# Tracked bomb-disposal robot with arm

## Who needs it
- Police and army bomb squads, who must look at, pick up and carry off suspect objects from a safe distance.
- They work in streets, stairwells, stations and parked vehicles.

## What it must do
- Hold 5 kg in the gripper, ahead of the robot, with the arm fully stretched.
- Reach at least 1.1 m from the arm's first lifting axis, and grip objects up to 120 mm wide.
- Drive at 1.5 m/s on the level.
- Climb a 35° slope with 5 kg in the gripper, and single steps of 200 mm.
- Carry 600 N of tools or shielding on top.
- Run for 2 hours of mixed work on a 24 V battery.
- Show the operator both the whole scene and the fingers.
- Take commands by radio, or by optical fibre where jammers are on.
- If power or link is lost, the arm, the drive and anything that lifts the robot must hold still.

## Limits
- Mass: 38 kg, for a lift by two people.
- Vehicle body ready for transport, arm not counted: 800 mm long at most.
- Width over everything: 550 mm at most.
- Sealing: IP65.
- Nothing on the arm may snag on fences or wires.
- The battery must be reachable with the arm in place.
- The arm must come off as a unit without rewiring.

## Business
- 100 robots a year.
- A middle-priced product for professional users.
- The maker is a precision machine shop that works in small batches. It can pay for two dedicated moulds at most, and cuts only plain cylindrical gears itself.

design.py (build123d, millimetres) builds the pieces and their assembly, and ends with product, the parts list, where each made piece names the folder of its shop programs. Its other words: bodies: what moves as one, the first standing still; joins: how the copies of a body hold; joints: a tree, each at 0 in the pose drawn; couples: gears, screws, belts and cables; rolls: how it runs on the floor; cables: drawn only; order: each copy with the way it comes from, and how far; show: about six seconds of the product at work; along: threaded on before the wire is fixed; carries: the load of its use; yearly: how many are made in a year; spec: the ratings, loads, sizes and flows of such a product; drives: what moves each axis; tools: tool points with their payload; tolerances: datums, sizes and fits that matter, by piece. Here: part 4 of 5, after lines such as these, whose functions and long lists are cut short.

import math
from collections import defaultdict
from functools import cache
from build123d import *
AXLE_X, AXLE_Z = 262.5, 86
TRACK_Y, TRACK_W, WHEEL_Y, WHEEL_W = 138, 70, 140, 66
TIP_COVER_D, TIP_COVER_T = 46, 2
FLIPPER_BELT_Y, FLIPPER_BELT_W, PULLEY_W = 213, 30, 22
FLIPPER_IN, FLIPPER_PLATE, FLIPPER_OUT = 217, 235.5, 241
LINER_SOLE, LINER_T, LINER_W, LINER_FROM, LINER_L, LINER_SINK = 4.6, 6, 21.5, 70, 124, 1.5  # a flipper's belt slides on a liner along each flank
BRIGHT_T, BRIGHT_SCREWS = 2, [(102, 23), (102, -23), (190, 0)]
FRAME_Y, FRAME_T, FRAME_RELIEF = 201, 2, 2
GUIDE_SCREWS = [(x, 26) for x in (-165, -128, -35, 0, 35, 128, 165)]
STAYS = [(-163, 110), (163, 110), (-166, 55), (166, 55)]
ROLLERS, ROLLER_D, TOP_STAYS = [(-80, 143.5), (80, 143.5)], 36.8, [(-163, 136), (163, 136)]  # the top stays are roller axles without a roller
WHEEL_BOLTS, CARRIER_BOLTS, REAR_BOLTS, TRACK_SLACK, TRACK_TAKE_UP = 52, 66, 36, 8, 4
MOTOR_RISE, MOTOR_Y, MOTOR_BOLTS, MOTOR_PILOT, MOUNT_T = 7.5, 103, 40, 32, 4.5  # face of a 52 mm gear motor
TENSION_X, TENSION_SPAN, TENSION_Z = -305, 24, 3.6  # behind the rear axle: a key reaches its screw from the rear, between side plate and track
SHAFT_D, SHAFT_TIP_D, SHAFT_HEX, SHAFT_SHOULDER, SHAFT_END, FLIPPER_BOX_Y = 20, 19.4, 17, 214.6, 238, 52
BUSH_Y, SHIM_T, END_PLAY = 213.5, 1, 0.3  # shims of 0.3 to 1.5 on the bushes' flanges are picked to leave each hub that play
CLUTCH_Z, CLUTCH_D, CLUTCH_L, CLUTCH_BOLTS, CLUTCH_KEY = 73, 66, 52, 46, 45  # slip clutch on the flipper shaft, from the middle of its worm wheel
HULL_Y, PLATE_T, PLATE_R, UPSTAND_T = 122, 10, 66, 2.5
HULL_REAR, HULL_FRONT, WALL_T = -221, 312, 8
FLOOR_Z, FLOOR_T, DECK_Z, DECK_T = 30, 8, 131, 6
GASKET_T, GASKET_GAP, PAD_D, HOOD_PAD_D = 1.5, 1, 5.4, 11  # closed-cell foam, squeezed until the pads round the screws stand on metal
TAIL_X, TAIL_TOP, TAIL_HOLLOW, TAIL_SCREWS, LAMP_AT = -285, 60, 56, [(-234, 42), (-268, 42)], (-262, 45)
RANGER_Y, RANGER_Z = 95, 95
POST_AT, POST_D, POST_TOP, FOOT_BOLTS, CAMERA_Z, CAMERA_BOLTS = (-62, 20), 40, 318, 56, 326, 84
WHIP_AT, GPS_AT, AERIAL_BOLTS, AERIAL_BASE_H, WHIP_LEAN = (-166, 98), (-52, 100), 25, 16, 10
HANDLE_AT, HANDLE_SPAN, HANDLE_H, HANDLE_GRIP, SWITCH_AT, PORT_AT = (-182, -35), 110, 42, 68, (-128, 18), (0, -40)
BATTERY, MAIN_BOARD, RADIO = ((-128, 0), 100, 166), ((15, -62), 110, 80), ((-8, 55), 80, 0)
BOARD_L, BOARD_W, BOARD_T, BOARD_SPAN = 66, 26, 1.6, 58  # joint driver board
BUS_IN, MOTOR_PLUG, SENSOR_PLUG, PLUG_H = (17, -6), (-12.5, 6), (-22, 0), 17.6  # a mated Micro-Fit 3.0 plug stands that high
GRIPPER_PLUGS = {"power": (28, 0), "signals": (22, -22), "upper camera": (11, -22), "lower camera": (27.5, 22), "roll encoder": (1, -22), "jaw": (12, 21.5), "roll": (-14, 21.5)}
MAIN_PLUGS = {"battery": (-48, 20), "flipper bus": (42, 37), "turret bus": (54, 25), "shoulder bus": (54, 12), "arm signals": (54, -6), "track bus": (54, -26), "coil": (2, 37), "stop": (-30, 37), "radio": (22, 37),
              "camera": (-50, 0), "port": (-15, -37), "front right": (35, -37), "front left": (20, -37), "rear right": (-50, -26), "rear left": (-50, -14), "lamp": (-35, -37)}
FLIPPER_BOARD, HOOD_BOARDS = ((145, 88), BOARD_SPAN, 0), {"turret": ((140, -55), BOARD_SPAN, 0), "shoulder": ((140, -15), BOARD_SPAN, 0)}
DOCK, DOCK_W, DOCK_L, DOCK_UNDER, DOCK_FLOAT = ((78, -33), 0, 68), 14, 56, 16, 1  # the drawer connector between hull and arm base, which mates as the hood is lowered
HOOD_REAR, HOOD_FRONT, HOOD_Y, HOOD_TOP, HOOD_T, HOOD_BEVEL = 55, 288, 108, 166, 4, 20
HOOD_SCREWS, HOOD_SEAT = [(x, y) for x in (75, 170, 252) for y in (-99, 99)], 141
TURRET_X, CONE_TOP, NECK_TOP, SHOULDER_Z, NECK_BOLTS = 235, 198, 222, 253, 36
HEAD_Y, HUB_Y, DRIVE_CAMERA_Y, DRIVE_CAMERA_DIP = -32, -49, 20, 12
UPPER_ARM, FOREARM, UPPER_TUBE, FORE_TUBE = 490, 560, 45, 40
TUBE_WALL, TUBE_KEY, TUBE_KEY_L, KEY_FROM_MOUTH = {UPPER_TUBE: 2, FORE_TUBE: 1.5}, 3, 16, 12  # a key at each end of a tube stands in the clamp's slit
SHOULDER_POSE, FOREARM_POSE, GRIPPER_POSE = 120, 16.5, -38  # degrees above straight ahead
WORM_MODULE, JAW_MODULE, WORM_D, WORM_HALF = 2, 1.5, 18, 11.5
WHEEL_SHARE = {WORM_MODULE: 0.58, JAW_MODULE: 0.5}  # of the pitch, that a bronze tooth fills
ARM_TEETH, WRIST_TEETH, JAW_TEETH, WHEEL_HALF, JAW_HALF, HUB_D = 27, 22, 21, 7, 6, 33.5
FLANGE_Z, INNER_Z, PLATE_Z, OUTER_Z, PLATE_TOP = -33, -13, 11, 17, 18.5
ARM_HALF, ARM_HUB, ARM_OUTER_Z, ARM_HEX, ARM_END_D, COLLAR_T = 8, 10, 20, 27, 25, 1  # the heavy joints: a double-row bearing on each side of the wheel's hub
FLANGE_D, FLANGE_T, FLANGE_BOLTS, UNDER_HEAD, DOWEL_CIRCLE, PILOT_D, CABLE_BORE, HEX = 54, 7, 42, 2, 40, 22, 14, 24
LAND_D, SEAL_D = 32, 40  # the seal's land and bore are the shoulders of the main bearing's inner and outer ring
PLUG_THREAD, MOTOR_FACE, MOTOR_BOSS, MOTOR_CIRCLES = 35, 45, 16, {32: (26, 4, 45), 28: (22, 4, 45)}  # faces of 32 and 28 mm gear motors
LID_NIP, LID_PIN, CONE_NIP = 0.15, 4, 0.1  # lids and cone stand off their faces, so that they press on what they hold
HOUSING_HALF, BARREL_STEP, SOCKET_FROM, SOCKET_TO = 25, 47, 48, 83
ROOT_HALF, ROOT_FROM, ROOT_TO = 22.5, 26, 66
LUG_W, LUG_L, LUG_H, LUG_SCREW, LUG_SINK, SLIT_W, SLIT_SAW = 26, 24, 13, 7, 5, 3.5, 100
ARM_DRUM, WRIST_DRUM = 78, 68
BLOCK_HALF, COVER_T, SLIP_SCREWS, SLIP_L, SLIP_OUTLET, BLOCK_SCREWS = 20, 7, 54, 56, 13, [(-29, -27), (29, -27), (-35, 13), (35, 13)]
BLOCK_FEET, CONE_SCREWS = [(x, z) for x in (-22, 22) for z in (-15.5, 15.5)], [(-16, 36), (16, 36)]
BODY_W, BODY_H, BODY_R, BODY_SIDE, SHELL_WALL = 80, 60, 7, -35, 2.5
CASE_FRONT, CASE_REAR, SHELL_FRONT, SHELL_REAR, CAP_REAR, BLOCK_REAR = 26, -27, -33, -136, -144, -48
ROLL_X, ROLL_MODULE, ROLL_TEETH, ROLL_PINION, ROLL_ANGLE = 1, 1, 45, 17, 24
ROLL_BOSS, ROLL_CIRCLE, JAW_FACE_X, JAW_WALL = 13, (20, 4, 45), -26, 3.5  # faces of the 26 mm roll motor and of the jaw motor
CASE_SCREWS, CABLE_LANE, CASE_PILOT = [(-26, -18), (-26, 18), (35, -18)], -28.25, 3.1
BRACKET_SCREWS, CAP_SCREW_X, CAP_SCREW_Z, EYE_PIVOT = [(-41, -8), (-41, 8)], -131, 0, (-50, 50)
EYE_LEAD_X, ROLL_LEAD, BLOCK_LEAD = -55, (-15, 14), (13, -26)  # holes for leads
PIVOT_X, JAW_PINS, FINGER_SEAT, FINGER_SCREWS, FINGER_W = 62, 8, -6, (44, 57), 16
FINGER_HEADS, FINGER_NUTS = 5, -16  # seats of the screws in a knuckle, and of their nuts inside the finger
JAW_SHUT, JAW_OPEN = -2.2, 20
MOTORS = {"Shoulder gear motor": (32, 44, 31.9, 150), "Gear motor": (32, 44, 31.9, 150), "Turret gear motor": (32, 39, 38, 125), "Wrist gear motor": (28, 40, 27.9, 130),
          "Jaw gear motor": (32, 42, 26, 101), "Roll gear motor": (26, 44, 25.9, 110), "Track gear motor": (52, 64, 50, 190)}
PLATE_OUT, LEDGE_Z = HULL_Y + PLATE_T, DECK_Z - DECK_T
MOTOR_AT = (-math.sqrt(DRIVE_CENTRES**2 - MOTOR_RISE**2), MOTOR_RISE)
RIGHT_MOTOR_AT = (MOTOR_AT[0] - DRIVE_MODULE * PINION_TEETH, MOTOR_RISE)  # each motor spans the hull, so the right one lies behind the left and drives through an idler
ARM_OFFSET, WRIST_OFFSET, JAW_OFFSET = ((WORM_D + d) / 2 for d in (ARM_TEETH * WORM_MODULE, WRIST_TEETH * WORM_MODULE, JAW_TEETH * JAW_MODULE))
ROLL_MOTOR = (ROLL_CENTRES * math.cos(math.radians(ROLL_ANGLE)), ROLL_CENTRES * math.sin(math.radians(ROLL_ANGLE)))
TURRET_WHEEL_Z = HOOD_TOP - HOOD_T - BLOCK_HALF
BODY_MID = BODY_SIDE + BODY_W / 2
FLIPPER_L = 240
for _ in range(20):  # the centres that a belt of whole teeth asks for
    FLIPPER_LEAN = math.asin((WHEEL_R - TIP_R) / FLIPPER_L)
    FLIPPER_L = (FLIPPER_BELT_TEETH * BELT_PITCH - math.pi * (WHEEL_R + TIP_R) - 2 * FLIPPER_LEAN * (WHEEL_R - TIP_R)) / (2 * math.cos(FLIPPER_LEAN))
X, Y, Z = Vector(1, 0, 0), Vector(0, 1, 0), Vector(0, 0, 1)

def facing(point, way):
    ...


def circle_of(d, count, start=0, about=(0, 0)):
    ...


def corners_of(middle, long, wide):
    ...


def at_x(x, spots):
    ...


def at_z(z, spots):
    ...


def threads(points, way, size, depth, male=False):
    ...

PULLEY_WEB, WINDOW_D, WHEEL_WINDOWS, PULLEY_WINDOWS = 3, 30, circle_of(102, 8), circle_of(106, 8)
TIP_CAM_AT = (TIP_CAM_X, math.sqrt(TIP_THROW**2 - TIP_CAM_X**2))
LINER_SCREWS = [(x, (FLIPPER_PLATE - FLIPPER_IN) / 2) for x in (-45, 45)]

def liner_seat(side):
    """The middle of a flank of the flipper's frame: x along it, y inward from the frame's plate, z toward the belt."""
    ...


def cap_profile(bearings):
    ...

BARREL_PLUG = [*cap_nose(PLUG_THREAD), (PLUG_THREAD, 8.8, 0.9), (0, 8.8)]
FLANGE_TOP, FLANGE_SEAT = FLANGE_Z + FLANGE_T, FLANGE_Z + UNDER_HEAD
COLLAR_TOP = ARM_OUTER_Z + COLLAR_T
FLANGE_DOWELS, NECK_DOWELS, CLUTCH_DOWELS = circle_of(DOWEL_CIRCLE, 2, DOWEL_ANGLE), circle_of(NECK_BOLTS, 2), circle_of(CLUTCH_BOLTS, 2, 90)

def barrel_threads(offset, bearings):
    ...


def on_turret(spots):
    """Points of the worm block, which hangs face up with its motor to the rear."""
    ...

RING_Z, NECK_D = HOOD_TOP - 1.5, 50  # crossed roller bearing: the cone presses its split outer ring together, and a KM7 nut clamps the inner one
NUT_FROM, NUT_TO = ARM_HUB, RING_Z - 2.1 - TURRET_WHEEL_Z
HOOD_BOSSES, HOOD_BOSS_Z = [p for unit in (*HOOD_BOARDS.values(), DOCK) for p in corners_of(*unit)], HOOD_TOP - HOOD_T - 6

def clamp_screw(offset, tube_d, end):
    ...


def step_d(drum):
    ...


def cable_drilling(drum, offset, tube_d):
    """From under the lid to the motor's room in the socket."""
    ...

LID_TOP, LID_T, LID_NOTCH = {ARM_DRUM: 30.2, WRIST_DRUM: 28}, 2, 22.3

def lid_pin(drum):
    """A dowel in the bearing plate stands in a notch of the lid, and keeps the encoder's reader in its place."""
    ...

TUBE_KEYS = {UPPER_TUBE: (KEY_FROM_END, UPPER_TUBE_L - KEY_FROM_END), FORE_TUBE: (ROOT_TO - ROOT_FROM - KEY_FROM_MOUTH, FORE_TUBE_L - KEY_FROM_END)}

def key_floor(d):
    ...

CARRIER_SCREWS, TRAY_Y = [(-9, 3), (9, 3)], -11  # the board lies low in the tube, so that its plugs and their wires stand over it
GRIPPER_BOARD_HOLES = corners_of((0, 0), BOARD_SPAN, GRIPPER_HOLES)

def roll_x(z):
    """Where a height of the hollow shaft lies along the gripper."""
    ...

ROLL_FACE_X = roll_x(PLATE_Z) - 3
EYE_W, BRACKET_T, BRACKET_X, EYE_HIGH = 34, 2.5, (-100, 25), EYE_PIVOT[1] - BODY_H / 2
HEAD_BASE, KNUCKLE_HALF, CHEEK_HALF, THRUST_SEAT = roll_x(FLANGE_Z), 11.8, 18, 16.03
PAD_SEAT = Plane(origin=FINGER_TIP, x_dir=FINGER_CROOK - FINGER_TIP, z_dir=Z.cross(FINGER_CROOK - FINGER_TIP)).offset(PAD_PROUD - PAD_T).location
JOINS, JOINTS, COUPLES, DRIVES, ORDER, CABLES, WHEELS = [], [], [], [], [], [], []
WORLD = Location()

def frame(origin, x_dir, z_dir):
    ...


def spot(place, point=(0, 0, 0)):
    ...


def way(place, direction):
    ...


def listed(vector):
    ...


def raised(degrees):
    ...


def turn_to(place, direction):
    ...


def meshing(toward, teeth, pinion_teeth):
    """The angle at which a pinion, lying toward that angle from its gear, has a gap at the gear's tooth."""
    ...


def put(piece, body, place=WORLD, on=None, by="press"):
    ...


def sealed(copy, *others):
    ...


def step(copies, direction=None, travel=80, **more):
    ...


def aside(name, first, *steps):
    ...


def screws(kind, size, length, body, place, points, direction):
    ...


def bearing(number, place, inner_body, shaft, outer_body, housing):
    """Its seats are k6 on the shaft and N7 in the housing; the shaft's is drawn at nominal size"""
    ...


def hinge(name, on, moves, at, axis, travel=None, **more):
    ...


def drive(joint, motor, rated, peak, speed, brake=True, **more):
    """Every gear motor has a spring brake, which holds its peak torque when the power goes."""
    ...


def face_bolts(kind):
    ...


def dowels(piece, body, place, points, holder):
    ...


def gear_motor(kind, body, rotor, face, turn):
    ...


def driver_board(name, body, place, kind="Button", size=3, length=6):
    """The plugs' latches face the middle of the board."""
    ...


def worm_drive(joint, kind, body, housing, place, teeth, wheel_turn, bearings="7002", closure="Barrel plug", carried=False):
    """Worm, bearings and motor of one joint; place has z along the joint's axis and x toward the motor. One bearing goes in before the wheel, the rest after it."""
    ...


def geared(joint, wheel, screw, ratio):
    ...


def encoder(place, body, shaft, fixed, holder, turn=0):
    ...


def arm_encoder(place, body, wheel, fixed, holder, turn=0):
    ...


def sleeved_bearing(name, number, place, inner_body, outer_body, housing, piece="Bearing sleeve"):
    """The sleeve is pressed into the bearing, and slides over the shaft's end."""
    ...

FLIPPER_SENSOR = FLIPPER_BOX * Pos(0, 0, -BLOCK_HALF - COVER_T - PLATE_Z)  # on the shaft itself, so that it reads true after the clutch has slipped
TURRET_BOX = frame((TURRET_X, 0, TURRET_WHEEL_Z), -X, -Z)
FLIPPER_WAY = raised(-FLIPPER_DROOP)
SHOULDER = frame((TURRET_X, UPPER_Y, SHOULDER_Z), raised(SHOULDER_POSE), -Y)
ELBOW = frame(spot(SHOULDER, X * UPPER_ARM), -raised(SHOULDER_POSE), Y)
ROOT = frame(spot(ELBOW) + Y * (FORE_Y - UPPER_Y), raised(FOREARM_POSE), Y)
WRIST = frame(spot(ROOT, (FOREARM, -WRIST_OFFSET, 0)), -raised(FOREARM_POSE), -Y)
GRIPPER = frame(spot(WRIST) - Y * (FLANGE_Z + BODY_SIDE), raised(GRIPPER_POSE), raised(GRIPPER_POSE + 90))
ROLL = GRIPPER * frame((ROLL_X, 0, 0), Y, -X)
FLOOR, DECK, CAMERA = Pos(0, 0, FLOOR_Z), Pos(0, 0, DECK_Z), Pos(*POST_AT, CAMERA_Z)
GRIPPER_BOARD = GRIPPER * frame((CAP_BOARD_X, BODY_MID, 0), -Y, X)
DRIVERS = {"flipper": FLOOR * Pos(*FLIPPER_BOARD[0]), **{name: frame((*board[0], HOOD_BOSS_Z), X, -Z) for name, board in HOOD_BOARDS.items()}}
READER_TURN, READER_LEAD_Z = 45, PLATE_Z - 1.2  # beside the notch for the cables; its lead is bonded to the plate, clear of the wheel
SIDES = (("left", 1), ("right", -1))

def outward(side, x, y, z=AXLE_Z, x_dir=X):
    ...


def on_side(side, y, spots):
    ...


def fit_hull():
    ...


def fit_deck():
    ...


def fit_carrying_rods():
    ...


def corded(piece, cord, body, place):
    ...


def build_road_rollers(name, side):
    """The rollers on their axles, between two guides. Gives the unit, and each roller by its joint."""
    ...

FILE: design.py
def fit_running_gear(name, side):
    out, front, rear, tip = Y * side, f"{name} front wheel", f"{name} rear wheel", f"{name} tip roller"
    seat, hub, tension = outward(side, -AXLE_X, PLATE_OUT), outward(side, -AXLE_X, WHEEL_Y), outward(side, TENSION_X, PLATE_OUT)
    axle, idler = put("Rear axle", "chassis", seat), put("Rear wheel", rear, hub)
    ORDER.extend([step(axle, out), screws("Button", 6, 16, "chassis", seat, at_z(-PLATE_T, corners_of((0, 0), REAR_BOLTS, REAR_BOLTS)), -Z), step(put("Tension block", "chassis", tension), out),
                  screws("Countersunk", 4, 16, "chassis", tension, at_z(7.4, corners_of((0, 0), 0, TENSION_SPAN)), Z), screws("Cap", 4, 25, "chassis", tension, [(-6, 0, TENSION_Z)], -X)])
    outer, inner = (bearing("6906", hub * Pos(0, 0, z), "chassis", axle, rear, idler) for z in (50, 6))
    unit = aside(rear, idler, step(outer, -out), step(put("Bearing spacer", rear, hub * Pos(0, 0, 15)), -out), step(inner, -out), step(put("Bore circlip", rear, hub * Pos(0, 0, 4.25), idler, "snap"), -out))
    wheel = put("Front wheel", front, outward(side, AXLE_X, WHEEL_Y))
    pulley = put("Flipper pulley", front, outward(side, AXLE_X, FLIPPER_BELT_Y))
    ORDER.extend([step(unit, out), step(put("Hub cap", "chassis", hub * Pos(0, 0, 59)), out), screws("Button", 8, 16, "chassis", hub, [(0, 0, 62)], Z), step(wheel, out, 120), step(pulley, out),
                  screws("Cap", 5, 20, front, outward(side, AXLE_X, FLIPPER_BELT_Y), at_z(PULLEY_WEB, circle_of(WHEEL_BOLTS, 6)), Z)])
    bogie, road = build_road_rollers(name, side)
    stays = [put("Stay", "chassis", outward(side, x, PLATE_OUT, z)) for x, z in STAYS]
    rollers = [put("Return roller", f"{name} return roller {k}", outward(side, x, PLATE_OUT + 0.5, z)) for k, (x, z) in enumerate(ROLLERS, 1)]
    for k, (x, z) in enumerate(ROLLERS, 1):
        hinge(f"{name} return roller {k}", "chassis", f"{name} return roller {k}", (x, side * TRACK_Y, z), Y)
    track, rolled_on = corded("Track", "Track cord", "chassis", outward(side, -AXLE_X, TRACK_Y))
    # The frame reads the same from either end, so both sides take the same piece
    ORDER.extend([step(bogie, out), step(stays, out), step(rollers, out), rolled_on, step(put("Track frame", "chassis", outward(side, 0, FRAME_Y, 0, X * -side)), out),
                  screws("Cap", 5, 80, "chassis", WORLD, on_side(side, FRAME_Y + FRAME_T, GUIDE_SCREWS + STAYS), out),
                  screws("Cap", 5, 12, "chassis", WORLD, on_side(side, FRAME_Y + FRAME_T, ROLLERS + TOP_STAYS), out)])
    arm = outward(side, AXLE_X, FLIPPER_OUT, AXLE_Z, FLIPPER_WAY)
    nose, inside = arm * Pos(FLIPPER_L, 0, FLIPPER_BELT_Y - FLIPPER_OUT), FLIPPER_IN - FLIPPER_OUT
    flipper, roller, pin = put("Flipper frame", "flippers", arm), put("Tip roller", tip, nose), put("Tip pin", "flippers", nose)
    unit = aside(tip, roller, *(step(bearing("6900", nose * Pos(0, 0, z), "flippers", pin, tip, roller), out) for z in (5, 11)),
                 step(put("Tip circlip", tip, nose * Pos(0, 0, 17), roller, "snap"), out, 20), step(pin, -out), step(put("Tip spacer", "flippers", nose * Pos(0, 0, 17)), out))
    cam = put("Tip cam", "flippers", arm * Pos(FLIPPER_L, 0) * Rot(0, 0, math.degrees(math.atan2(*TIP_CAM_AT[::-1]))))
    steps = [step(put("Flipper hub", "flippers", arm * Pos(0, 0, SHAFT_END - FLIPPER_OUT) * Rot(180, 0, 0), flipper), -out)]
    for flank in (arm * liner_seat(s).location for s in (-1, 1)):
        steps += [step(put("Flipper liner", "flippers", flank), way(flank, Z), 20), screws("Countersunk", 4, 12, "flippers", flank, at_z(LINER_T - LINER_SINK, LINER_SCREWS), Z)]
    unit = aside(f"{name} flipper", flipper, *steps, step(unit, -out), step(cam, out), screws("Button", 5, 12, "flippers", arm, [(FLIPPER_L, 0, TIP_COVER_T)], Z),
                 step(put("Bright plate", "flippers", arm), out), screws("Button", 4, 8, "flippers", arm, at_z(BRIGHT_T, BRIGHT_SCREWS), Z),
                 step(put("Bright plate", "flippers", arm * Pos(0, 0, inside - BRIGHT_T)), -out), screws("Button", 4, 8, "flippers", arm, at_z(inside - BRIGHT_T, BRIGHT_SCREWS), -Z))
    band, rolled_on = corded("Flipper belt", "Flipper cord", "flippers", arm * Pos(0, 0, FLIPPER_BELT_Y - FLIPPER_OUT))
    ORDER.append(step(put("Flipper shim", "flippers", arm * Pos(0, 0, BUSH_Y - FLIPPER_OUT)), out))
    ORDER.extend([step(unit, out), step(put("Flipper cover", "flippers", arm), out), screws("Button", 8, 16, "flippers", arm, [(0, 0, 2)], Z), rolled_on])
    hinge(rear, "chassis", rear, spot(hub), Y)
    hinge(tip, "flippers", tip, spot(nose), Y)
    COUPLES.extend([{"follows": rear, "drive": f"{name} track", "between": [idler, wheel], "belt": track}, {"follows": tip, "drive": f"{name} track", "between": [roller, pulley], "belt": band}])
    COUPLES.extend({"follows": f"{name} return roller {k}", "drive": f"{name} track", "between": [copy, wheel], "belt": track} for k, copy in enumerate(rollers, 1))
    COUPLES.extend({"follows": joint, "drive": f"{name} track", "between": [copy, wheel], "belt": track} for joint, copy in road.items())
    WHEELS.extend([[f"{name} track", wheel], [rear, idler]])


def fit_turret():
    axis = Pos(TURRET_X, 0, 0)
    hood, cone, spindle = put("Hood", "chassis", DECK), put("Turret cone", "chassis", axis * Pos(0, 0, HOOD_TOP)), put("Turret spindle", "turret", axis * Pos(0, 0, TURRET_WHEEL_Z))
    sealed(cone, hood)
    rings = [put("Turret bearing inner", "turret", axis * Pos(0, 0, RING_Z), spindle), put("Turret bearing outer", "chassis", axis * Pos(0, 0, RING_Z), cone)]
    column = aside("turret column", cone, step(put("Turret seal", "chassis", axis * Pos(0, 0, CONE_TOP) * Rot(180, 0, 0), cone), Z), step(rings, -Z), step(spindle, Z, 120),
                   step(put("Turret nut", "turret", axis * Pos(0, 0, RING_Z)), -Z))
    box, wheel = put("Worm block", "chassis", TURRET_BOX), put("Arm worm wheel", "turret", TURRET_BOX)
    ring, reader = arm_encoder(TURRET_BOX, "turret", wheel, "chassis", box)
    motor, screw, near, steps, last = worm_drive("turret", "Turret gear motor", "chassis", box, TURRET_BOX, ARM_TEETH, 0)
    gearbox = aside("turret drive", box, near, step(sleeved_bearing("turret", "6906", TURRET_BOX, "turret", "chassis", box), Z), step(reader, Z),
                    step(aside("turret wheel", wheel, step(ring, -Z, 20)), Z), *steps, *last)
    under = axis * Pos(0, 0, TURRET_WHEEL_Z - BLOCK_HALF)
    slip = [put("Slip ring stator", "chassis", under), put("Slip ring rotor", "turret", under, spindle, "glue")]  # glue: a bead of silicone drives the rotor
    unit = aside("arm base", hood, step(column, Z), screws("Countersunk", 5, 12, "chassis", WORLD, at_z(HOOD_TOP - HOOD_T, on_turret(CONE_SCREWS)), -Z), step(gearbox, -Z),
                 screws("Button", 5, 50, "chassis", TURRET_BOX, at_z(BLOCK_HALF, BLOCK_SCREWS), Z), step(slip, -Z), screws("Button", 3, 6, "chassis", under, at_z(-2.5, circle_of(SLIP_SCREWS, 2, 90)), -Z),
                 step(put("Arm plug", "chassis", DECK * Pos(*DOCK[0])), -Z), screws("Button", 3, 6, "chassis", WORLD, at_z(HOOD_BOSS_Z - 2, corners_of(*DOCK)), -Z),
                 *(s for name in HOOD_BOARDS for s in driver_board(name, "chassis", DRIVERS[name])))
    ORDER.append(step(put("Hood gasket", "chassis", DECK * Pos(0, 0, (GASKET_GAP - GASKET_T) / 2)), Z))
    ORDER.extend([step(unit, Z, 120), screws("Cap", 5, 16, "chassis", WORLD, at_z(HOOD_SEAT, HOOD_SCREWS), Z), dowels("Short dowel 6", "turret", axis, at_z(NECK_TOP - 7, NECK_DOWELS), spindle)])
    hinge("turret", "chassis", "turret", spot(axis), Z, [-180, 180])
    geared("turret", wheel, screw, -ARM_TEETH)
    drive("turret", motor, 87, 130, 16.5)
    return spindle


def pitch_joint(joint, place, body, link, seat, bolt_way, kind, sense, rating):
    """A joint's gearbox on body, and its hollow shaft on the link's seat. Gives the housing, the steps that build the joint, and those that fit motor and lid once the leads lie in the empty socket."""
    wrist = joint == "wrist"
    teeth, drum, size, light = (WRIST_TEETH, WRIST_DRUM, "Wrist", "Wrist ") if wrist else (ARM_TEETH, ARM_DRUM, "Joint", "")
    turn, out = turn_to(place, bolt_way), way(place, Z)
    housing, turning = put(size + " housing", body, place), place * Rot(0, 0, turn)
    shaft, wheel = sealed(put("Hollow shaft" if wrist else "Arm shaft", link, turning), seat), put("Wrist worm wheel" if wrist else "Arm worm wheel", link, turning)
    motor, screw, near, steps, last = worm_drive(joint, kind, body, housing, place, teeth, turn, *(("7002", "Wrist cap") if wrist else ("30202", "Barrel cap")), joint != "shoulder")
    gearbox = aside(joint + " gearbox", housing, near, step(bearing("6806" if wrist else "3806", place * Pos(0, 0, -ARM_OUTER_Z), link, shaft, body, housing), out),
                    step(put("Joint seal", body, place * Pos(0, 0, 0.5 - HOUSING_HALF), housing), -out))
    plate = put((light + "bearing plate").capitalize(), body, place)
    if wrist:
        ring, reader = encoder(place, link, shaft, body, plate, READER_TURN)
        outer, clip = bearing("6804", place * Pos(0, 0, OUTER_Z - 7), link, shaft, body, plate), put("Circlip 20", link, place * Pos(0, 0, OUTER_Z), shaft, "snap")
    else:
        ring, reader = arm_encoder(place, link, wheel, body, plate, READER_TURN)
        outer, clip = sleeved_bearing(joint, "3806", place, link, body, plate, "Collar sleeve"), put("Circlip 25", link, place * Pos(0, 0, COLLAR_TOP), shaft, "snap")
    carrier = aside(joint + " plate", plate, step(outer, -out), step(reader, -out), dowels("Lid dowel", body, place, [(*lid_pin(drum), LID_NOTCH - 10.3)], plate))
    lid = aside(joint + " lid", put(size + " lid", body, place), step(put(size + " O-ring", body, place * Pos(0, 0, HOUSING_HALF + LID_NIP - 1.2)), -out, 20))
    geared(joint, wheel, screw, sense * teeth)
    drive(joint, motor, *rating)
    build = [step(shaft, out), screws("Cap", 5, 30 if joint == "shoulder" else 10, link, turning, at_z(FLANGE_SEAT, circle_of(FLANGE_BOLTS, 6)), Z),
             step(gearbox, out), step(wheel, out), step(ring, out), step(carrier, out), step(clip, out), *steps]
    return housing, build, [*last, step(lid, out), screws("Countersunk", 3, 8 if wrist else 10, body, place, at_z(LID_TOP[drum], circle_of(drum - 8, 4, 45)), Z)]


def keyed_tube(piece, body, place, d):
    pipe = put(piece, body, place)
    keys = [put("Tube key", body, place * frame((-key_floor(d), 0, z), Z, -X), pipe) for z in TUBE_KEYS[d]]
    return pipe, aside(piece.lower(), pipe, step(keys, way(place, -X), 20))


def clamp(tube_copy, socket, body, place, offset, tube_d, end):
    JOINS.append([tube_copy, socket, "clamp"])
    return screws("Cap", 5, 20, body, place, at_z(LUG_W / 2 - LUG_SINK, [clamp_screw(offset, tube_d, end)]), Z)


def build_gripper():
    ahead, side, up = (way(GRIPPER, v) for v in (X, Y, Z))
    case, holder, head = put("Gripper case", "gripper", GRIPPER), put("Motor block", "gripper", GRIPPER), put("Gripper head", "head", GRIPPER)
    shaft, gear, turn = sealed(put("Hollow shaft", "head", ROLL), head), put("Roll gear", "head", ROLL), JAW_TEETH * 90
    axis = GRIPPER * frame((PIVOT_X, 0, 0), Z, -X)
    screw = put("Jaw worm", "jaw worm", axis * Rot(0, 0, turn))
    thrust = [put("Thrust bearing shaft washer", "jaw worm", axis * Pos(0, 0, -17) * Rot(180, 0, 0), screw), put("Thrust bearing housing washer", "head", axis * Pos(0, 0, -17) * Rot(180, 0, 0), head, "glue")]  # retaining compound
    spindle = aside("roll shaft", shaft, step(put("Flanged jaw bush", "head", ROLL * Pos(0, 0, FLANGE_Z - 3) * Rot(180, 0, 0), shaft), ahead),
                    step(put("Jaw bush", "head", ROLL * Pos(0, 0, -3), shaft), -ahead))
    pressed = aside("jaw worm and bearing", screw, step(thrust, ahead, 20))  # on the bench, where an anvil backs the shaft washer
    steps = [step(pressed, -ahead), step(put("Jaw seal", "head", GRIPPER * facing((HEAD_BASE + 9, 0, 0), -X), head), -ahead),
             step(spindle, -ahead, 100), screws("Cap", 5, 10, "head", ROLL, at_z(FLANGE_SEAT, circle_of(FLANGE_BOLTS, 6)), Z)]
    wheels = []
    for finger, roll in (("upper finger", 0), ("lower finger", 180)):
        pivot = GRIPPER * Rot(roll, 0, 0) * frame((PIVOT_X, 0, JAW_OFFSET), X, -Y)
        knuckle = put("Knuckle", finger, pivot)
        wheels.append(put("Jaw wheel", finger, pivot * Rot(0, 0, roll)))
        pins = [put("Dowel 4", finger, pivot * Pos(*p, -11), knuckle) for p in circle_of(2 * JAW_PINS, 2)]
        blade = put("Finger", finger, pivot)
        unit = aside(finger, knuckle, step(wheels[-1], way(pivot, -X)), step(pins, side), step(blade, way(pivot, -Y)), screws("Cap", 4, 25, finger, pivot, [(x, FINGER_HEADS, 0) for x in FINGER_SCREWS], Y),
                     step([put("Nut M4", finger, pivot * frame((x, FINGER_NUTS, 0), X, -Y)) for x in FINGER_SCREWS], way(pivot, -Y), 10),
                     step(put("Finger pad", finger, pivot * PAD_SEAT, blade, "glue"), way(pivot * PAD_SEAT, Z), 20))
        steps += [step(unit, way(pivot, Y)), step(put("Dowel 6", "head", pivot * Pos(0, 0, -CHEEK_HALF), head), side)]
        hinge("jaw" if not roll else finger, "head", finger, spot(pivot), way(pivot, Z), [JAW_SHUT, JAW_OPEN])
    hand = aside("gripper head", head, *steps)
    jaw_face, face, mesh = axis * Pos(0, 0, PIVOT_X - JAW_FACE_X) * Rot(180, 0, 0), GRIPPER * frame((ROLL_FACE_X, *ROLL_MOTOR), Y, X), meshing(ROLL_ANGLE, ROLL_TEETH, ROLL_PINION)
    jaw_motor, roll_motor = gear_motor("Jaw gear motor", "gripper", "jaw worm", jaw_face, -turn), gear_motor("Roll gear motor", "gripper", "roll pinion", face, mesh)
    pinion = put("Roll pinion", "roll pinion", face * Pos(0, 0, 7) * Rot(0, 0, mesh), roll_motor[1], "glue")  # keyed, and held along the shaft by retaining compound
    ring, reader = encoder(ROLL, "head", shaft, "gripper", holder, -math.degrees(math.atan2(-ROLL_LEAD[0], ROLL_LEAD[1])) - 25)
    motors = aside("gripper motors", holder, step(roll_motor, -ahead), screws("Cap", 3, 8, "gripper", face, at_z(3, circle_of(*ROLL_CIRCLE)), Z), step(pinion, ahead),
                   step(jaw_motor, -ahead), screws("Cap", 3, 10, "gripper", jaw_face, at_z(JAW_WALL, face_bolts("Jaw gear motor")), Z), step(reader, ahead))
    cap = aside("gripper cap", put("Gripper cap", "gripper", GRIPPER), step(put("Gripper board", "gripper", GRIPPER_BOARD), ahead, 30),
                screws("Tapping", 2.2, 6.5, "gripper", GRIPPER_BOARD, at_z(BOARD_T, GRIPPER_BOARD_HOLES), Z))
    steps = [step(bearing("6806", ROLL * Pos(0, 0, INNER_Z - 7), "head", shaft, "gripper", case), -ahead), step(put("Joint seal", "gripper", ROLL * Pos(0, 0, 0.5 - HOUSING_HALF), case), ahead),
             step(hand, ahead), step(gear, -ahead), step(ring, -ahead), step(bearing("6804", ROLL * Pos(0, 0, OUTER_Z - 7), "head", shaft, "gripper", holder), -ahead),
             step(put("Circlip 20", "head", ROLL * Pos(0, 0, OUTER_Z), shaft, "snap"), -ahead), step(motors, -ahead), screws("Cap", 4, 12, "gripper", GRIPPER, at_x(SHELL_FRONT - 1, CASE_SCREWS), -X),
             step(put("Gripper shell", "gripper", GRIPPER), -ahead, 120), step(cap, -ahead)]
    for s in (1, -1):
        top = GRIPPER * Rot(90 - 90 * s, 0, 0)
        eye, bracket = top * Pos(EYE_PIVOT[0], 0, EYE_PIVOT[1]), put("Camera bracket", "gripper", top * Pos(0, 0, BODY_H / 2))
        steps += [screws("Tapping", 2.2, 6.5, "gripper", GRIPPER, [(CAP_SCREW_X, BODY_MID + s * BODY_W / 2, CAP_SCREW_Z)], Y * s), step(bracket, up * s),
                  screws("Button", 3, 10, "gripper", top, at_z(BODY_H / 2 + BRACKET_T, BRACKET_SCREWS), Z),
                  step(put("Eye grommet", "gripper", top * Pos(EYE_LEAD_X, 0, BODY_H / 2 + BRACKET_T), bracket), up * s, 30), step(put("Wrist camera", "gripper", eye), up * s),
                  *(screws("Button", 3, 6, "gripper", eye, [Y * k * (EYE_W / 2 + BRACKET_T)], Y * k) for k in (1, -1))]
    hinge("wrist roll", "gripper", "head", spot(GRIPPER), ahead)
    hinge("roll pinion", "gripper", "roll pinion", spot(face), ahead)
    hinge("jaw worm", "head", "jaw worm", spot(axis), -ahead)
    geared("jaw", wheels[0], screw, JAW_TEETH)
    COUPLES.extend([{"follows": "lower finger", "drive": "jaw worm", "ratio": 1 / JAW_TEETH, "between": [wheels[1], screw]},
                    {"follows": "roll pinion", "drive": "wrist roll", "ratio": -ROLL_TEETH / ROLL_PINION, "between": [pinion, gear]}])
    drive("wrist roll", roll_motor, 12, 16, 58)
    drive("jaw", jaw_motor, 60, 80, 6.3, **{"with": "wrist roll"})
    return case, steps


def fit_arm(spindle):
    """Built from the gripper back: each lead is drawn through its joint before that joint's motor goes in, and is plugged behind the motor before the next tube goes on.
    Each range is the joint's own. The controller keeps the arm clear of hull, flippers and camera; from its encoders, motor currents and tilt sensor it stops any reach that would tip the robot."""
    upper, fore = raised(SHOULDER_POSE), raised(FOREARM_POSE)
    hinge("shoulder", "turret", "upper arm", spot(SHOULDER), -Y, [-SHOULDER_POSE, 180 - SHOULDER_POSE])
    hinge("elbow", "upper arm", "forearm", spot(ELBOW), -Y, [SHOULDER_POSE - FOREARM_POSE + end for end in (-170, 170)])
    hinge("wrist", "forearm", "gripper", spot(WRIST), -Y, [FOREARM_POSE - GRIPPER_POSE + end for end in (-170, 170)])
    top, eye, flange = Pos(TURRET_X, 0, SHOULDER_Z), frame((TURRET_X, DRIVE_CAMERA_Y, SHOULDER_Z), raised(-DRIVE_CAMERA_DIP), Y), frame((TURRET_X, HEAD_Y, SHOULDER_Z), raised(30), -Y)
    head, root = sealed(put("Turret head", "turret", top), spindle), put("Forearm root", "forearm", ROOT)
    hub = sealed(put("Shoulder hub", "turret", flange), head)
    shoulder, build, shut = pitch_joint("shoulder", SHOULDER, "upper arm", "turret", hub, raised(30), "Shoulder gear motor", -1, (127, 190, 9))
    base = aside("shoulder", head, dowels("Dowel 6", "turret", flange, at_z(-12.5, FLANGE_DOWELS), head), step(hub, -Y), *build)
    elbow, build, close = pitch_joint("elbow", ELBOW, "upper arm", "forearm", root, fore, "Gear motor", -1, (87, 130, 16.5))
    case, hand = build_gripper()
    wrist, *steps = pitch_joint("wrist", WRIST, "forearm", "gripper", case, raised(GRIPPER_POSE + 30), "Wrist gear motor", 1, (29, 44, 25))
    inner, keyed = keyed_tube("Forearm tube", "forearm", ROOT * frame((ROOT_FROM, 0, 0), Y, X), FORE_TUBE)
    forearm = aside("forearm", case, *hand, *steps[0], *steps[1], step(keyed, -fore, 240), clamp(inner, wrist, "forearm", WRIST, WRIST_OFFSET, FORE_TUBE, SOCKET_TO))
    outer, keyed = keyed_tube("Upper tube", "upper arm", SHOULDER * frame((SOCKET_FROM, ARM_OFFSET, 0), Y, X), UPPER_TUBE)
    arm = aside("arm", root, dowels("Short dowel 6", "forearm", ROOT, at_z(ROOT_HALF - 7.5, FLANGE_DOWELS), root), *build, step(forearm, fore), clamp(inner, root, "forearm", ROOT, 0, FORE_TUBE, ROOT_TO),
                *close, step(keyed, -upper, 240), clamp(outer, elbow, "upper arm", ELBOW, ARM_OFFSET, UPPER_TUBE, SOCKET_TO))
    ORDER.extend([step(base, Z), screws("Cap", 5, 45, "turret", top, at_z(NECK_TOP + 35 - SHOULDER_Z, circle_of(NECK_BOLTS, 4, 45)), Z),
                  *shut, step(arm, upper, 180), clamp(outer, shoulder, "upper arm", SHOULDER, ARM_OFFSET, UPPER_TUBE, SOCKET_TO),
                  step(sealed(put("Driving camera", "turret", eye), head), Y), step(put("Camera shield", "turret", eye * Pos(0, 0, 27)), Y),
                  screws("Countersunk", 4, 40, "turret", eye, at_z(31, circle_of(40, 2, 90)), Z)])


fit_hull()
fit_deck()
fit_carrying_rods()
fit_arm(fit_turret())
for side_name, side_sign in SIDES:
    fit_running_gear(side_name, side_sign)


# ======== Wiring
# The battery's and the lamp's leads are single cores; every other lead holds its return too. In the arm they are sleeves of loose PTFE wires, which twist in the hollow shafts
# Supply rails
#   the button in the port panel switches the whole battery on and off at its protection board; the charging socket has its own lead to that board
#   battery 24 V, 80 A fuse in the pack, 10 mm2 -> contactor, 100 A -> fuse block. All drives at their peak take 2 x 25 + 3 x 5.5 + 11 = 78 A
#     2 x 30 A, 4 mm2 -> track controllers, 25 A peak each
#     3 x 7.5 A, 1 mm2 -> driver boards of flippers, turret and shoulder, 5.5 A peak each
#     15 A, 1 mm2 PTFE -> two 15 A ways of the slip ring -> arm harness: elbow 5.5 A, wrist 2.5 A, roll and jaw 1.5 A each
#   battery 24 V, 5 A fuse in the pack, 0.75 mm2 -> main board, 3 A fuse; that board carries no motor current
#   12 V 2 A, converter on the main board -> radio, pan-tilt camera, fibre converter, four rangers, lamp; 12 V 1 A, another -> the three cameras of the arm. They take 32 and 42 V behind a suppressor diode; the full pack gives 29.4
#   3.3 V, a converter on each board -> processor, CAN, gyroscope and accelerometer, encoders; +5 V and -5 V on the main board -> video switch
# Drives and sensors
#   track motors, their Hall encoders and brakes: a bought controller each, on the track bus (CAN)
#   flipper, turret and shoulder motors with their brakes and two encoders each: a driver board each in the hull, on CAN; the shoulder's leads pass the slip ring
#   elbow and wrist likewise: a driver board behind each motor, on a stub of the arm harness, so that its plug carries only its own current
#   roll and jaw likewise: the gripper board, at the harness's end
#   all that runs from hull to arm passes the drawer connector under the hood, so the arm lifts off after the hood's six screws
#   the harness parts beside each board, and behind the driving camera, at a Micro-Fit 3.0 plug with two contacts a pole and a PicoBlade plug. Its wires are drawn in with bare
#   crimped contacts, 2.5 across at most, while the joint's motor is still out; the contacts then click into their housings, so nothing is soldered in the arm
#   the four cameras: a coaxial lead each to the main board's video switch, which feeds the radio and the fibre converter with the one that the operator picks
#   each arm camera's screen is its only return, has its own way in the slip ring, and meets ground on the main board alone; no signal lead joins the motors' return in the arm
#   satellite aerial: the receiver in the radio. Rangers: fired left and right in turn through a driver, and their echoes through dividers
#   stop switch: in series with the contactor's coil and its transistor on the main board, which also opens 0.5 s after the link is lost; all brakes then close
def cable(d, *runs, finish="black rubber"):
    """Each run is a body, a place and corner points in it; the corners are bent at three diameters."""
    corners = [(body, spot(place, p)) for body, place, *points in runs for p in points]
    ways = [(b[1] - a[1]).normalized() for a, b in zip(corners, corners[1:])]
    through = [(*corners[0], ways[0])]
    for (body, p), before, after in zip(corners[1:], ways, ways[1:]):
        reach = 3.1 * d * math.tan(math.radians(before.get_angle(after)) / 2)
        through += [(body, p - before * reach, before), (body, p + after * reach, after)] if reach > 0.1 else [(body, p, after)]
    through.append((*corners[-1], ways[-1]))
    CABLES.append({"d": d, "finish": finish, "through": [[body, listed(p), listed(heading)] for body, p, heading in through]})


def hull(*points):
    return ("chassis", WORLD, *points)


def main_plug(name, z):
    """Up from a plug of the main board to the height z."""
    return ("chassis", Pos(*MAIN_BOARD[0]) * Pos(*MAIN_PLUGS[name]), (0, 0, FLOOR_Z + BOARD_T), (0, 0, z))


def down_to(body, board, plug, height, end=BOARD_T):
    return (body, board * Pos(*plug), (0, 0, height), (0, 0, end))


def into(driver, plug, height, aside=0):
    """Into the top of a plug on one of the hull's driver boards."""
    return down_to("chassis", DRIVERS[driver], (plug[0] + aside, plug[1]), height, BOARD_T + PLUG_H)


def to_socket(y, z):
    """From the height z up into the arm's socket."""
    return hull((DOCK[0][0], y, z), (DOCK[0][0], y, DECK_Z - DOCK_UNDER))


def back(run):
    return (*run[:2], *run[:1:-1])


def wire_hull():
    left, right, high = AXLE_X + MOTOR_AT[0], AXLE_X + RIGHT_MOTOR_AT[0], AXLE_Z + MOTOR_RISE
    cable(6.5, hull((-58, 60, 80), (-10, 60, 80), (20, 92, 64), (48, 92, 64)), finish="red rubber")
    cable(6.5, hull((60, 84, 78), (60, 84, 104), (-14, 14, 104), (-14, 14, 60)), finish="red rubber")
    cable(6.5, hull((-58, 12, 84), (-32, 12, 84), (-32, 12, 60)))
    cable(4, main_plug("battery", 70), hull((-58, -42, 70)), finish="red rubber")
    cable(8, hull((30, -6, 45), (95, -6, 45)), finish="red rubber")
    cable(8, hull((22, -6, 60), (22, -6, 88), (103, -70, 88), (103, -70, 54)), finish="red rubber")
    cable(6, hull((155, -70, 45), (left, -70, 45), (left, -70, high - 25)))
    cable(6, hull((103, -6, 54), (103, -6, high), (95, 76, high), (right - 25, 76, high)))
    cable(3, main_plug("track bus", 48), hull((95, -88, 48)))
    cable(3, hull((150, -62, 54), (150, -62, 65), (150, -34, 65), (150, -34, 54)))
    cable(2.5, main_plug("coil", 66), hull((52, 40, 66), (52, 74, 66)))
    cable(2.5, main_plug("stop", 102), hull((-100, SWITCH_AT[1], 109), (SWITCH_AT[0] + 8, SWITCH_AT[1], 109)))
    cable(3, main_plug("radio", 70), hull((37, 40, 70), (20, 50, 70), (20, 50, 52)))
    cable(4, main_plug("camera", 108), hull((*POST_AT, 108), (*POST_AT, CAMERA_Z)))
    cable(3, main_plug("port", 90), hull((0, -48, 90), (0, -48, 109)))
    cable(3, hull((-8, -34, 109), (-8, -34, 88), (-58, -34, 88)), finish="red rubber")
    cable(2.5, hull((10, -40, 109), (10, -40, 80), (-58, -40, 80)))
    for at, z, plug in ((WHIP_AT, 108, (-25, 70)), (GPS_AT, 116, (-12, 74))):
        cable(2.5, hull((*at, DECK_Z + 6), (*at, z), (*plug, z), (*plug, 52)))
    front, rear = HULL_FRONT - 20, HULL_REAR + 20
    cable(2.5, main_plug("front right", 60), hull((282, -RANGER_Y, 60), (282, -RANGER_Y, RANGER_Z), (front, -RANGER_Y, RANGER_Z)))
    cable(2.5, main_plug("front left", 84), hull((104, 100, 84), (104, 100, 60), (240, 100, 60), (282, RANGER_Y, 60), (282, RANGER_Y, RANGER_Z), (front, RANGER_Y, RANGER_Z)))
    cable(2.5, main_plug("rear right", RANGER_Z), hull((rear, -RANGER_Y, RANGER_Z)))
    cable(2.5, main_plug("rear left", 100), hull((-175, 80, 100), (-190, RANGER_Y, RANGER_Z), (rear, RANGER_Y, RANGER_Z)))
    for s, colour in ((1, "red"), (-1, "black")):
        pin, y = Pos(*MAIN_BOARD[0]) * Pos(*MAIN_PLUGS["lamp"]) * Pos(s, 0), LAMP_AT[1] + s
        cable(1.4, ("chassis", pin, (0, 0, FLOOR_Z + BOARD_T), (0, 0, 100)), hull((-205, y, 100), (-205, y, 51), (LAMP_AT[0] + 6, y, 51)), finish=colour + " plastic")
    cable(4, hull((22, 17, 60), (22, 17, 86), (98, 82, 86), (106, 82, 62)), into("flipper", BUS_IN, 32, -1.5), finish="red rubber")
    cable(2, main_plug("flipper bus", 80), hull((96, 72, 80), (108, 76, 64), (150, 76, 64)), into("flipper", BUS_IN, 34, 3))
    cable(3, hull((67.5, FLIPPER_BOX_Y, 50), (57, FLIPPER_BOX_Y, 50), (57, FLIPPER_BOX_Y, 72), (100, 62, 72), (110, 94, 60)), into("flipper", MOTOR_PLUG, 30))
    cable(1.5, ("chassis", FLIPPER_SENSOR, (22.6, 0, 9), (31, 0, 9)), hull((231.5, 88, 56)), down_to("chassis", DRIVERS["flipper"], SENSOR_PLUG, 26))
    for name, x, y in (("turret", 2, -49), ("shoulder", 12, -13)):
        cable(4, hull((x, 4, 60), (x, 4, 100)), to_socket(y, 100), finish="red rubber")
        cable(2, main_plug(name + " bus", 106), to_socket(y - 7, 106))
    cable(4, hull((30, 12, 48), (62, 12, 48)), to_socket(-28, 85), finish="red rubber")
    cable(4, main_plug("arm signals", 95), to_socket(-37, 95))


def wire_arm_base():
    """These leads have both ends on the arm base, and are plugged and tied on the bench; they hang over the track motors and lift out with it."""
    low, high, face = DECK_Z - 4, DECK_Z + 10, DOCK[0][0] + DOCK_W / 2

    def from_plug(y, z):
        return hull((face, y, high), (face + 11, y, high), (face + 27, y, z))

    def from_slip_ring(x, z, turn, lane):
        return hull((TURRET_X + x, -SLIP_OUTLET, z), (TURRET_X + x, turn, z), (207, turn, low), (188, turn, low), (168, lane, low))

    for name, ((_, y), *_) in HOOD_BOARDS.items():
        cable(4, from_plug(y - BUS_IN[1], HOOD_BOSS_Z - 32), into(name, BUS_IN, 32, 2), finish="red rubber")
        cable(2, from_plug(y - BUS_IN[1] - 3.2, HOOD_BOSS_Z - 27), into(name, BUS_IN, 27, -3))
    cable(4, from_slip_ring(-2.8, 114, -54, -31), back(from_plug(-31, low)), finish="red rubber")
    cable(4, from_slip_ring(-5, 109, -60, -37), back(from_plug(-37, low)))
    cable(3.5, from_slip_ring(-7.5, 112.5, -48.5, -23), into("shoulder", MOTOR_PLUG, 31))
    cable(2, from_slip_ring(-8.5, 114.4, -44, -16), down_to("chassis", DRIVERS["shoulder"], SENSOR_PLUG, 29))
    cable(3, hull((98, ARM_OFFSET - 17.2, TURRET_WHEEL_Z + 8), (98, -68, TURRET_WHEEL_Z + 8), (108, -70, low)), into("turret", MOTOR_PLUG, 29))
    cable(1.5, ("chassis", TURRET_BOX, (4, -25.5, READER_LEAD_Z), (*BLOCK_LEAD, READER_LEAD_Z), (*BLOCK_LEAD, 26)), hull((222, -38, 116), (222, -38, 138), (180, -74, 138), (128, -74, 132)),
          down_to("chassis", DRIVERS["turret"], SENSOR_PLUG, 24))

def joint_way(drum, offset, tube_d, kind, aside, lift):
    """From under a joint's lid down its drilling, aside of that's axis and lifted above it, to where a cable turns along the motor."""
    start, end = cable_drilling(drum, offset, tube_d)
    slope, lane = (end - start).normalized(), (tube_d / 2 - TUBE_WALL[tube_d] + MOTORS[kind][0] / 2) / 2
    side = Z.cross(slope).normalized()
    shift = side * aside + slope.cross(side) * lift
    last = end + shift
    while math.hypot(last.Y - offset, last.Z) < lane:
        last -= slope * 0.05
    return start + shift, last, slope


def from_shaft(drum, offset, tube_d, kind, corner, aside, lift):
    first, last, slope = joint_way(drum, offset, tube_d, kind, aside, lift)
    z = LID_TOP[drum] - LID_T - (2.2 if drum == ARM_DRUM else 3.9)
    return [(*corner, z), first + slope * (z - first.Z) / slope.Z, last]


def wire_joint(body, place, kind, drum, offset, tube_d, aside, lift):
    """A joint's motor and encoder leads to the board behind its motor. Gives the harness's run from the hollow shaft to that board, and the board."""
    rear, top, rim_r = MOTOR_FACE + MOTORS[kind][3], BOARD_T + PLUG_H + 2, step_d(drum) / 2
    board = place * Pos(rear + 6 + BOARD_L / 2, offset, TRAY_Y)
    first, last, slope = joint_way(drum, offset, tube_d, kind, -2.5, -2.5)
    cable(3, (body, place, (rear, offset, 7), (rear + 7, offset, 7)), (body, board, (MOTOR_PLUG[0] - 9, MOTOR_PLUG[1], top - 0.5), (*MOTOR_PLUG, top - 0.5)))
    cable(1.5, (body, place * Rot(0, 0, READER_TURN), (4, 6 - rim_r, READER_LEAD_Z), (7, 6 - rim_r, READER_LEAD_Z)), (body, place, (rim_r - 4, first.Y - 1.5, READER_LEAD_Z), first + slope * 4.5, last, (rear + 10, last.Y, last.Z)),
          down_to(body, board, SENSOR_PLUG, 15))
    run = from_shaft(drum, offset, tube_d, kind, (-4.3, 0.8), aside, lift)
    return [(body, place, *run, (rear + 9, run[-1].Y, run[-1].Z)), (body, board, (BUS_IN[0] - 14, BUS_IN[1], top), (*BUS_IN, top))], board


def wire_arm():
    def inward(runs):
        return [back(run) for run in reversed(runs)]

    def onward(body, board):
        return (body, board, (*BUS_IN, BOARD_T + PLUG_H + 2), (BOARD_L / 2 + 3, BUS_IN[1], BOARD_T + PLUG_H + 2))

    elbow, upper = wire_joint("upper arm", ELBOW, "Gear motor", ARM_DRUM, ARM_OFFSET, UPPER_TUBE, 0.5, 2)
    wrist, fore = wire_joint("forearm", WRIST, "Wrist gear motor", WRIST_DRUM, WRIST_OFFSET, FORE_TUBE, -0.5, 1.5)
    shoulder, rear = (ARM_DRUM, ARM_OFFSET, UPPER_TUBE, "Shoulder gear motor"), MOTOR_FACE + MOTORS["Shoulder gear motor"][3]
    spindle, rotor_top = Pos(TURRET_X, 0, 0), TURRET_WHEEL_Z - BLOCK_HALF + 14

    def rising(x, y, z=0):
        return ("turret", spindle, (x, y, rotor_top), (x, y, SHOULDER_Z + z))

    cable(2, rising(0, 4.5), ("turret", spindle, (0, DRIVE_CAMERA_Y, SHOULDER_Z)))
    run = from_shaft(*shoulder, (-4.7, -1.2), 0.3, 1.5)
    cable(4, rising(2.2, 1, 1), ("upper arm", SHOULDER, *run, (rear + 4, run[-1].Y, run[-1].Z)), back(onward("upper arm", upper)))
    run = from_shaft(*shoulder, (-3.6, 2.6), 2.1, 3)
    cable(3.5, rising(-2.2, 1, 1), ("upper arm", SHOULDER, *run, (rear - 6, run[-1].Y, run[-1].Z)))
    cable(1.5, rising(0, -3, -3), ("upper arm", SHOULDER, (2, -3, 25), (27, -3, 25), (27, -3, READER_LEAD_Z)), ("upper arm", SHOULDER * Rot(0, 0, READER_TURN), (4, -25, READER_LEAD_Z)))
    cable(4, *inward(elbow), ("forearm", ROOT, (0, 0, 0), (80, 0, 0)), back(onward("forearm", fore)))
    cable(4, *inward(wrist), ("gripper", GRIPPER, (3, CABLE_LANE, 0), (-75, CABLE_LANE, 0)), down_to("gripper", GRIPPER_BOARD, GRIPPER_PLUGS["power"], 40))

    def to_board(plug, *points, d=1.5, height=20):
        cable(d, ("gripper", GRIPPER, *points), down_to("gripper", GRIPPER_BOARD, GRIPPER_PLUGS[plug], height))

    to_board("signals", (-75, CABLE_LANE, 2), (-90, CABLE_LANE, 8), d=2)
    to_board("jaw", (-90, 0, -13), (-90, 0, -21.5), d=2, height=25)
    to_board("roll", (-90, ROLL_MOTOR[0], ROLL_MOTOR[1] - 13), (-90, ROLL_MOTOR[0], -21.5), d=2, height=25)
    to_board("roll encoder", (roll_x(PLATE_Z), *ROLL_LEAD), (-72, *ROLL_LEAD), (-90, -8, 19), (-104, 4, 22))
    for plug, s in (("upper camera", 1), ("lower camera", -1)):
        to_board(plug, (EYE_LEAD_X, 0, s * (EYE_PIVOT[1] - 12)), (EYE_LEAD_X, 0, s * 21), (-75, -6 if s > 0 else -15, s * 23))


wire_hull()
wire_arm_base()
wire_arm()


# ======== Pieces
ALUMINIUM, STRONG, STEEL, STAINLESS = "aluminium 6061-T6", "aluminium 7075-T6", "alloy steel 42CrMo4", "stainless steel 304"
BLACK = "#17181b anodised aluminium"
MADE = {
    (ALUMINIUM, BLACK): ["Right side plate", "Left side plate", "Floor", "Front wall", "Rear wall", "Tail", "Cross beam", "Deck", "Arm deck", "Camera post", "Post foot", "Camera plate", "Aerial base", "Rod block", "Grip", "Front wheel", "Rear wheel",
                         "Flipper pulley", "Axle carrier", "Right motor mount", "Left motor mount", "Tension block", "Track frame", "Stay", "Roller axle", "Road axle", "Flipper frame", "Flipper cover", "Worm block", "Worm block cover",
                         "Barrel cap", "Wrist cap", "Barrel plug", "Motor flange", "Wrist motor flange", "Tip cam", "Hood", "Turret cone", "Turret head", "Shoulder hub", "Camera shield", "Joint housing", "Wrist housing", "Bearing plate",
                         "Wrist bearing plate", "Joint lid", "Wrist lid", "Upper tube", "Forearm tube", "Forearm root", "Gripper case", "Motor block", "Gripper shell", "Gripper head"],
    ("aluminium 5052-H32", BLACK): ["Camera bracket"],
    (STRONG, BLACK): ["Front axle", "Rear axle", "Hollow shaft", "Arm shaft", "Flipper quill", "Turret spindle", "Knuckle", "Finger"],
    (ALUMINIUM, "#b8bcbf anodised aluminium"): ["Bright plate", "Hub cap", "Bearing spacer"],
    (STEEL, "blackened steel"): ["Axle gear", "Drive pinion", "Idler gear", "Idler pin", "Roll gear", "Roll pinion", "Bearing sleeve", "Collar sleeve", "Flipper hub"],
    (STEEL, "steel"): ["Worm", "Wrist worm", "Jaw worm"],
    ("hardened shaft steel", "steel"): ["Flipper shaft"],
    (STAINLESS, "stainless steel"): ["Left carrying rod", "Right carrying rod", "Tip pin", "Tip spacer"],
    ("acetal (POM)", "black plastic"): ["Return roller", "Road roller", "Tip roller", "Track guide", "Flipper liner"],
    ("rubber NR", "black rubber"): ["Track", "Flipper belt", "Finger pad"],
    ("foam", "black rubber"): ["Deck gasket", "Hood gasket"],  # closed-cell EPDM
    ("PA12", "#d4d4d8 plastic"): ["Gripper cap", "Board carrier"],
    ("FR4", "green"): ["Main board", "Driver board", "Gripper board"],
}
PIECES = {name: {"folder": name.lower().replace(" ", "_"), "material": material, "finish": finish} for (material, finish), names in MADE.items() for name in names}


def closure_threads(profile):
    (thread, start, _), (_, end, *_) = profile[5:7]
    return threads([(0, 0, start)], -Z, thread, end - start, True)


for piece_name, planned in {
    "Joint housing": barrel_threads(ARM_OFFSET, "30202"), "Wrist housing": barrel_threads(WRIST_OFFSET, "7002"), "Worm block": barrel_threads(ARM_OFFSET, "7002"),
    "Turret spindle": threads([(0, 0, NUT_TO)], Z, PLUG_THREAD, NUT_TO - NUT_FROM, True),
    "Barrel cap": closure_threads(cap_profile("30202")), "Wrist cap": closure_threads(cap_profile("7002")), "Barrel plug": closure_threads(BARREL_PLUG),
}.items():
    PIECES[piece_name]["threads"] = planned


def bought(names, sold_as, grams, finish="steel", material="steel", tapped_holes=None):
    for name, mass in zip(names, grams):
        PIECES[name] = {"bought": sold_as, "grams": mass, "finish": finish, "material": material}
    if tapped_holes:
        PIECES[names[0]]["threads"] = tapped_holes


def stud(size, length):
    return threads([(0, 0, 0)], Z, size, length, True)


for kind_name, sold, mass in (("Shoulder gear motor", "32 mm, 24 V 85 W, 131 to 1, 42 rpm, 12 N m", 650), ("Gear motor", "32 mm, 24 V 85 W, 72 to 1, 74 rpm, 6.9 N m", 630),
                              ("Turret gear motor", "32 mm on a 38 mm motor, 24 V 85 W, 72 to 1, 74 rpm, 6.9 N m", 720), ("Wrist gear motor", "28 mm, 24 V 40 W, 66 to 1, 92 rpm, 2.8 N m", 380),
                              ("Jaw gear motor", "32 mm on a 26 mm motor, 24 V 25 W, 246 to 1, 22 rpm, 6.5 N m", 400)):
    bought([kind_name, kind_name + " shaft"], f"planetary gear motor {sold}, with hexagon shaft, encoder and brake", (mass, 10 if kind_name in ("Wrist gear motor", "Jaw gear motor") else 22), "dark grey paint", "steel",
           threads(at_z(0, face_bolts(kind_name)), Z, 3, 7) + (threads(at_z(-MOTORS[kind_name][3], CARRIER_SCREWS), -Z, 3, 5) if kind_name in ("Gear motor", "Wrist gear motor") else []))
bought(["Roll gear motor", "Roll gear motor shaft"], "planetary gear motor 26 mm, 24 V 20 W, 231 to 1, 26 rpm, 4.7 N m, with encoder and brake", (330, 10), "dark grey paint", "steel", threads(at_z(0, circle_of(*ROLL_CIRCLE)), Z, 3, 7))
bought(["Track gear motor", "Track gear motor shaft"], "brushless planetary gear motor 52 mm, 24 V 350 W, 15 to 1, 320 rpm free, 11 N m at 265 rpm, with Hall encoder and brake", (1650, 25), "dark grey paint", "steel",
       threads(at_z(0, circle_of(MOTOR_BOLTS, 4, 45)), Z, 5, 7))
TOOTH_T = math.pi * WORM_MODULE * WHEEL_SHARE[WORM_MODULE]
for piece_name, sold, mass in (("Arm worm wheel", f"module {WORM_MODULE}, {ARM_TEETH} teeth {TOOTH_T:.2f} thick, {2 * ARM_HALF} wide, hexagon bore {ARM_HEX}", 220),
                               ("Wrist worm wheel", f"module {WORM_MODULE}, {WRIST_TEETH} teeth {TOOTH_T:.2f} thick, hexagon bore {HEX}", 138),
                               ("Jaw wheel", f"module {JAW_MODULE}, {JAW_TEETH} teeth", 69)):
    bought([piece_name], f"throated worm wheel for a one-start right-hand worm of {WORM_D}, {sold}, CuAl10Fe5Ni5", [mass], "bronze", "aluminium bronze")
bought(["Slip clutch"], "multi-plate slip clutch 66 x 52, bore 20 with two keyways, flange reamed for two 6 mm dowels, set to 140 N m", [750], "blackened steel", "steel", threads(at_z(0, circle_of(CLUTCH_BOLTS, 6)), -Z, 5, 10))
bought(["Turret nut"], "self-locking bearing nut M35 x 1.5, sizes of KM7", [60], "blackened steel", "steel", threads([(0, 0, 0)], Z, PLUG_THREAD, 8))
for piece_name, sold, mass in (("Track cord", "64 x 1554, 20 kN", 66), ("Flipper cord", "24 x 830, 7 kN", 14)):
    bought([piece_name], f"endless aramid cord fabric with cross ties {sold}, dipped for bonding to rubber", [mass], "black fabric", "fabric")
bought(["Flipper shim"], "shim ring DIN 988 20 x 28 x 1", [2.4])
for number in ("6200", "6804", "6900"):
    PIECES.update({f"Bearing {number} {ring}": {"bought": f"BEARING {number}"} for ring in ("inner", "outer")})
for number, sold, mass in (("3806", "double-row angular contact ball bearing 3806-2RS, 30 x 42 x 10, 7 kN static", (13, 21)), ("30202", "taper roller bearing 30202, 15 x 35 x 11.75, 14 kN static", (35, 19)),
                           ("6800", "ball bearing 6800-2RS, 10 x 19 x 5, 0.84 kN static", (2, 3.5)),
                           ("6806", "ball bearing 6806-2RS, 30 x 42 x 7", (10, 16)), ("6906", "ball bearing 6906-2RS, 30 x 47 x 9", (18, 31)), ("7002", "angular contact ball bearing 7002 AC, 15 x 32 x 9", (10, 20))):
    bought([f"Bearing {number} inner", f"Bearing {number} outer"], sold, mass, "ground steel", "bearing steel")
bought(["Turret bearing inner", "Turret bearing outer"], "crossed roller bearing 40 x 65 x 10, split outer ring, 10.6 kN", (67.3, 92.7), "ground steel", "bearing steel")
bought(["Thrust bearing shaft washer", "Thrust bearing housing washer"], "thrust ball bearing F8-16M, 8 x 16 x 5", (2.4, 1.6), "ground steel", "bearing steel")
for piece_name, sold, mass in (("Joint seal", f"{LAND_D} x {SEAL_D} x 4", 4), ("Axle seal", "35 x 47 x 7", 11), ("Turret seal", "50 x 62 x 7", 16), ("Jaw seal", "14 x 22 x 4", 2)):
    bought([piece_name], f"rotary shaft seal {sold}, type A, nbr", [mass], "black rubber", "rubber")
for piece_name, sold, mass in (("Circlip 20", "shaft circlip DIN 471 20 x 1.2, groove 19 x 1.3", 1.3), ("Circlip 25", "shaft circlip DIN 471 25 x 1.2, groove 23.9 x 1.3", 1.9),
                               ("Bore circlip", "bore circlip DIN 472 47 x 1.75, groove 49.5 x 1.85", 6.1),
                               ("Tip circlip", "bore circlip DIN 472 22 x 1, groove 23 x 1.1", 1)):
    bought([piece_name], sold, [mass], "blackened spring steel", "spring steel")
    PIECES[piece_name]["flexible"] = True
for piece_name, sold, mass in (("Flipper bush", "flanged composite bush 20 x 23 x 16.5", 15), ("Flanged jaw bush", "flanged composite bush 12 x 14 x 12", 5), ("Jaw bush", "wrapped composite bush 12 x 14 x 12", 3.7)):
    bought([piece_name], sold, [mass], "tin-plated steel", "mild steel strip with sintered bronze and PTFE lining")
bought(["Key"], "parallel key DIN6885 A 6 x 6 x 45, steel C45", [12.3])
bought(["Tube key"], "parallel key DIN6885 A 3 x 3 x 16, steel C45", [1.1])
bought(["Encoder ring", "Encoder reader"], "magnetic encoder ring and reader 32, bore 20, absolute 14 bit", (9, 0.6), "dark grey paint")
bought(["Arm encoder ring", "Arm encoder reader"], "magnetic encoder ring and reader 43, bore 33.5, absolute 14 bit", (10, 0.6), "dark grey paint")
bought(["Bus plug"], "Micro-Fit 3.0 header 43045-0612 with its plug, 8.5 A a contact", [3], "black plastic", "PA6")
bought(["Motor plug"], "Micro-Fit 3.0 header 43045-0412 with its plug, 8.5 A a contact", [2], "black plastic", "PA6")
bought(["Slip ring stator", "Slip ring rotor"], "capsule slip ring 20 x 56 with side outlet, 4 x 15 A and 20 signal ways of 2 A", (50, 15), "black plastic", "PBT")
bought(["Arm socket"], "floating socket of a blind-mate drawer connector, 6 x 20 A and 16 signal contacts", [16], "black plastic", "PBT", threads(at_z(GASKET_GAP - DECK_T, corners_of((0, 0), *DOCK[1:])), Z, 3, 6))
bought(["Arm plug"], "right-angle plug of a blind-mate drawer connector, 6 x 20 A and 16 signal contacts", [24], "black plastic", "PBT")
bought(["Pan-tilt base", "Pan-tilt yoke", "Pan-tilt head", "Pan-tilt bezel"], "pan-tilt camera with two geared servo motors and infrared lamp, 12 V 10 W, endless pan", (260, 380, 250, 40), "#dfe2dc plastic", "ASA",
       threads(at_z(0, circle_of(CAMERA_BOLTS, 3)), -Z, 4, 10))
PIECES["Pan-tilt bezel"]["finish"] = "#161a26 plastic"
bought(["Battery"], "lithium-ion battery pack 24 V 15.6 Ah with protection board, switch lead, thermistor, 80 A main fuse and 5 A auxiliary fuse", [2300], "#27457a plastic", "ABS V0")
bought(["Radio"], "data and video radio module with satellite receiver, 12 V 6 W", [140], "aluminium", "aluminium")
bought(["Contactor"], "DC contactor 24 V 100 A", [150], "black plastic", "PBT")
bought(["Fuse block"], "blade fuse block 100 A, six ways and negative bar, with fuses 2 x 30 A, 15 A and 3 x 7.5 A", [110], "black plastic", "PBT")
bought(["Track controller"], "brushless motor controller 24 V 30 A with CAN and brake output", [130], "black paint", "aluminium")
bought(["Ranger"], "ultrasonic ranger M18 x 1, 12 V", [20], "black plastic", "PBT", stud(18, 20))
bought(["Lamp"], "green signal lamp M12 x 1, 12 V 0.2 W", [6], "#2fe06a plastic", "PC", stud(12, 14))
bought(["Stop switch"], "latching stop switch M16 x 1, 24 V 5 A, IP67", [25], "black plastic", "PA6", stud(16, 26))
for piece_name, sold, mass in (("Lamp grommet", "6 x 8", 0.2), ("Camera grommet", "20 x 6", 3), ("Aerial grommet", "10 x 6", 0.8), ("Eye grommet", "5 x 5", 0.1)):
    bought([piece_name], f"rubber sleeve grommet for a hole of {sold}", [mass], "black rubber", "rubber")
bought(["Port panel"], "sealed panel with on-off button, charging socket, and fibre socket with its 12 V 1.5 W video and data converter, under a rubber flap", [60], "black plastic", "PA6")
bought(["Bow handle"], "bow handle 110 mm, 16 mm round with a ribbed grip, M6", [100], BLACK, "aluminium", threads(at_z(0, corners_of((0, 0), 0, HANDLE_SPAN)), -Z, 6, 14))
bought(["Whip aerial"], "whip aerial 260 mm on an M12 x 1 stud", [55], "black plastic", "PA6", stud(12, 10))
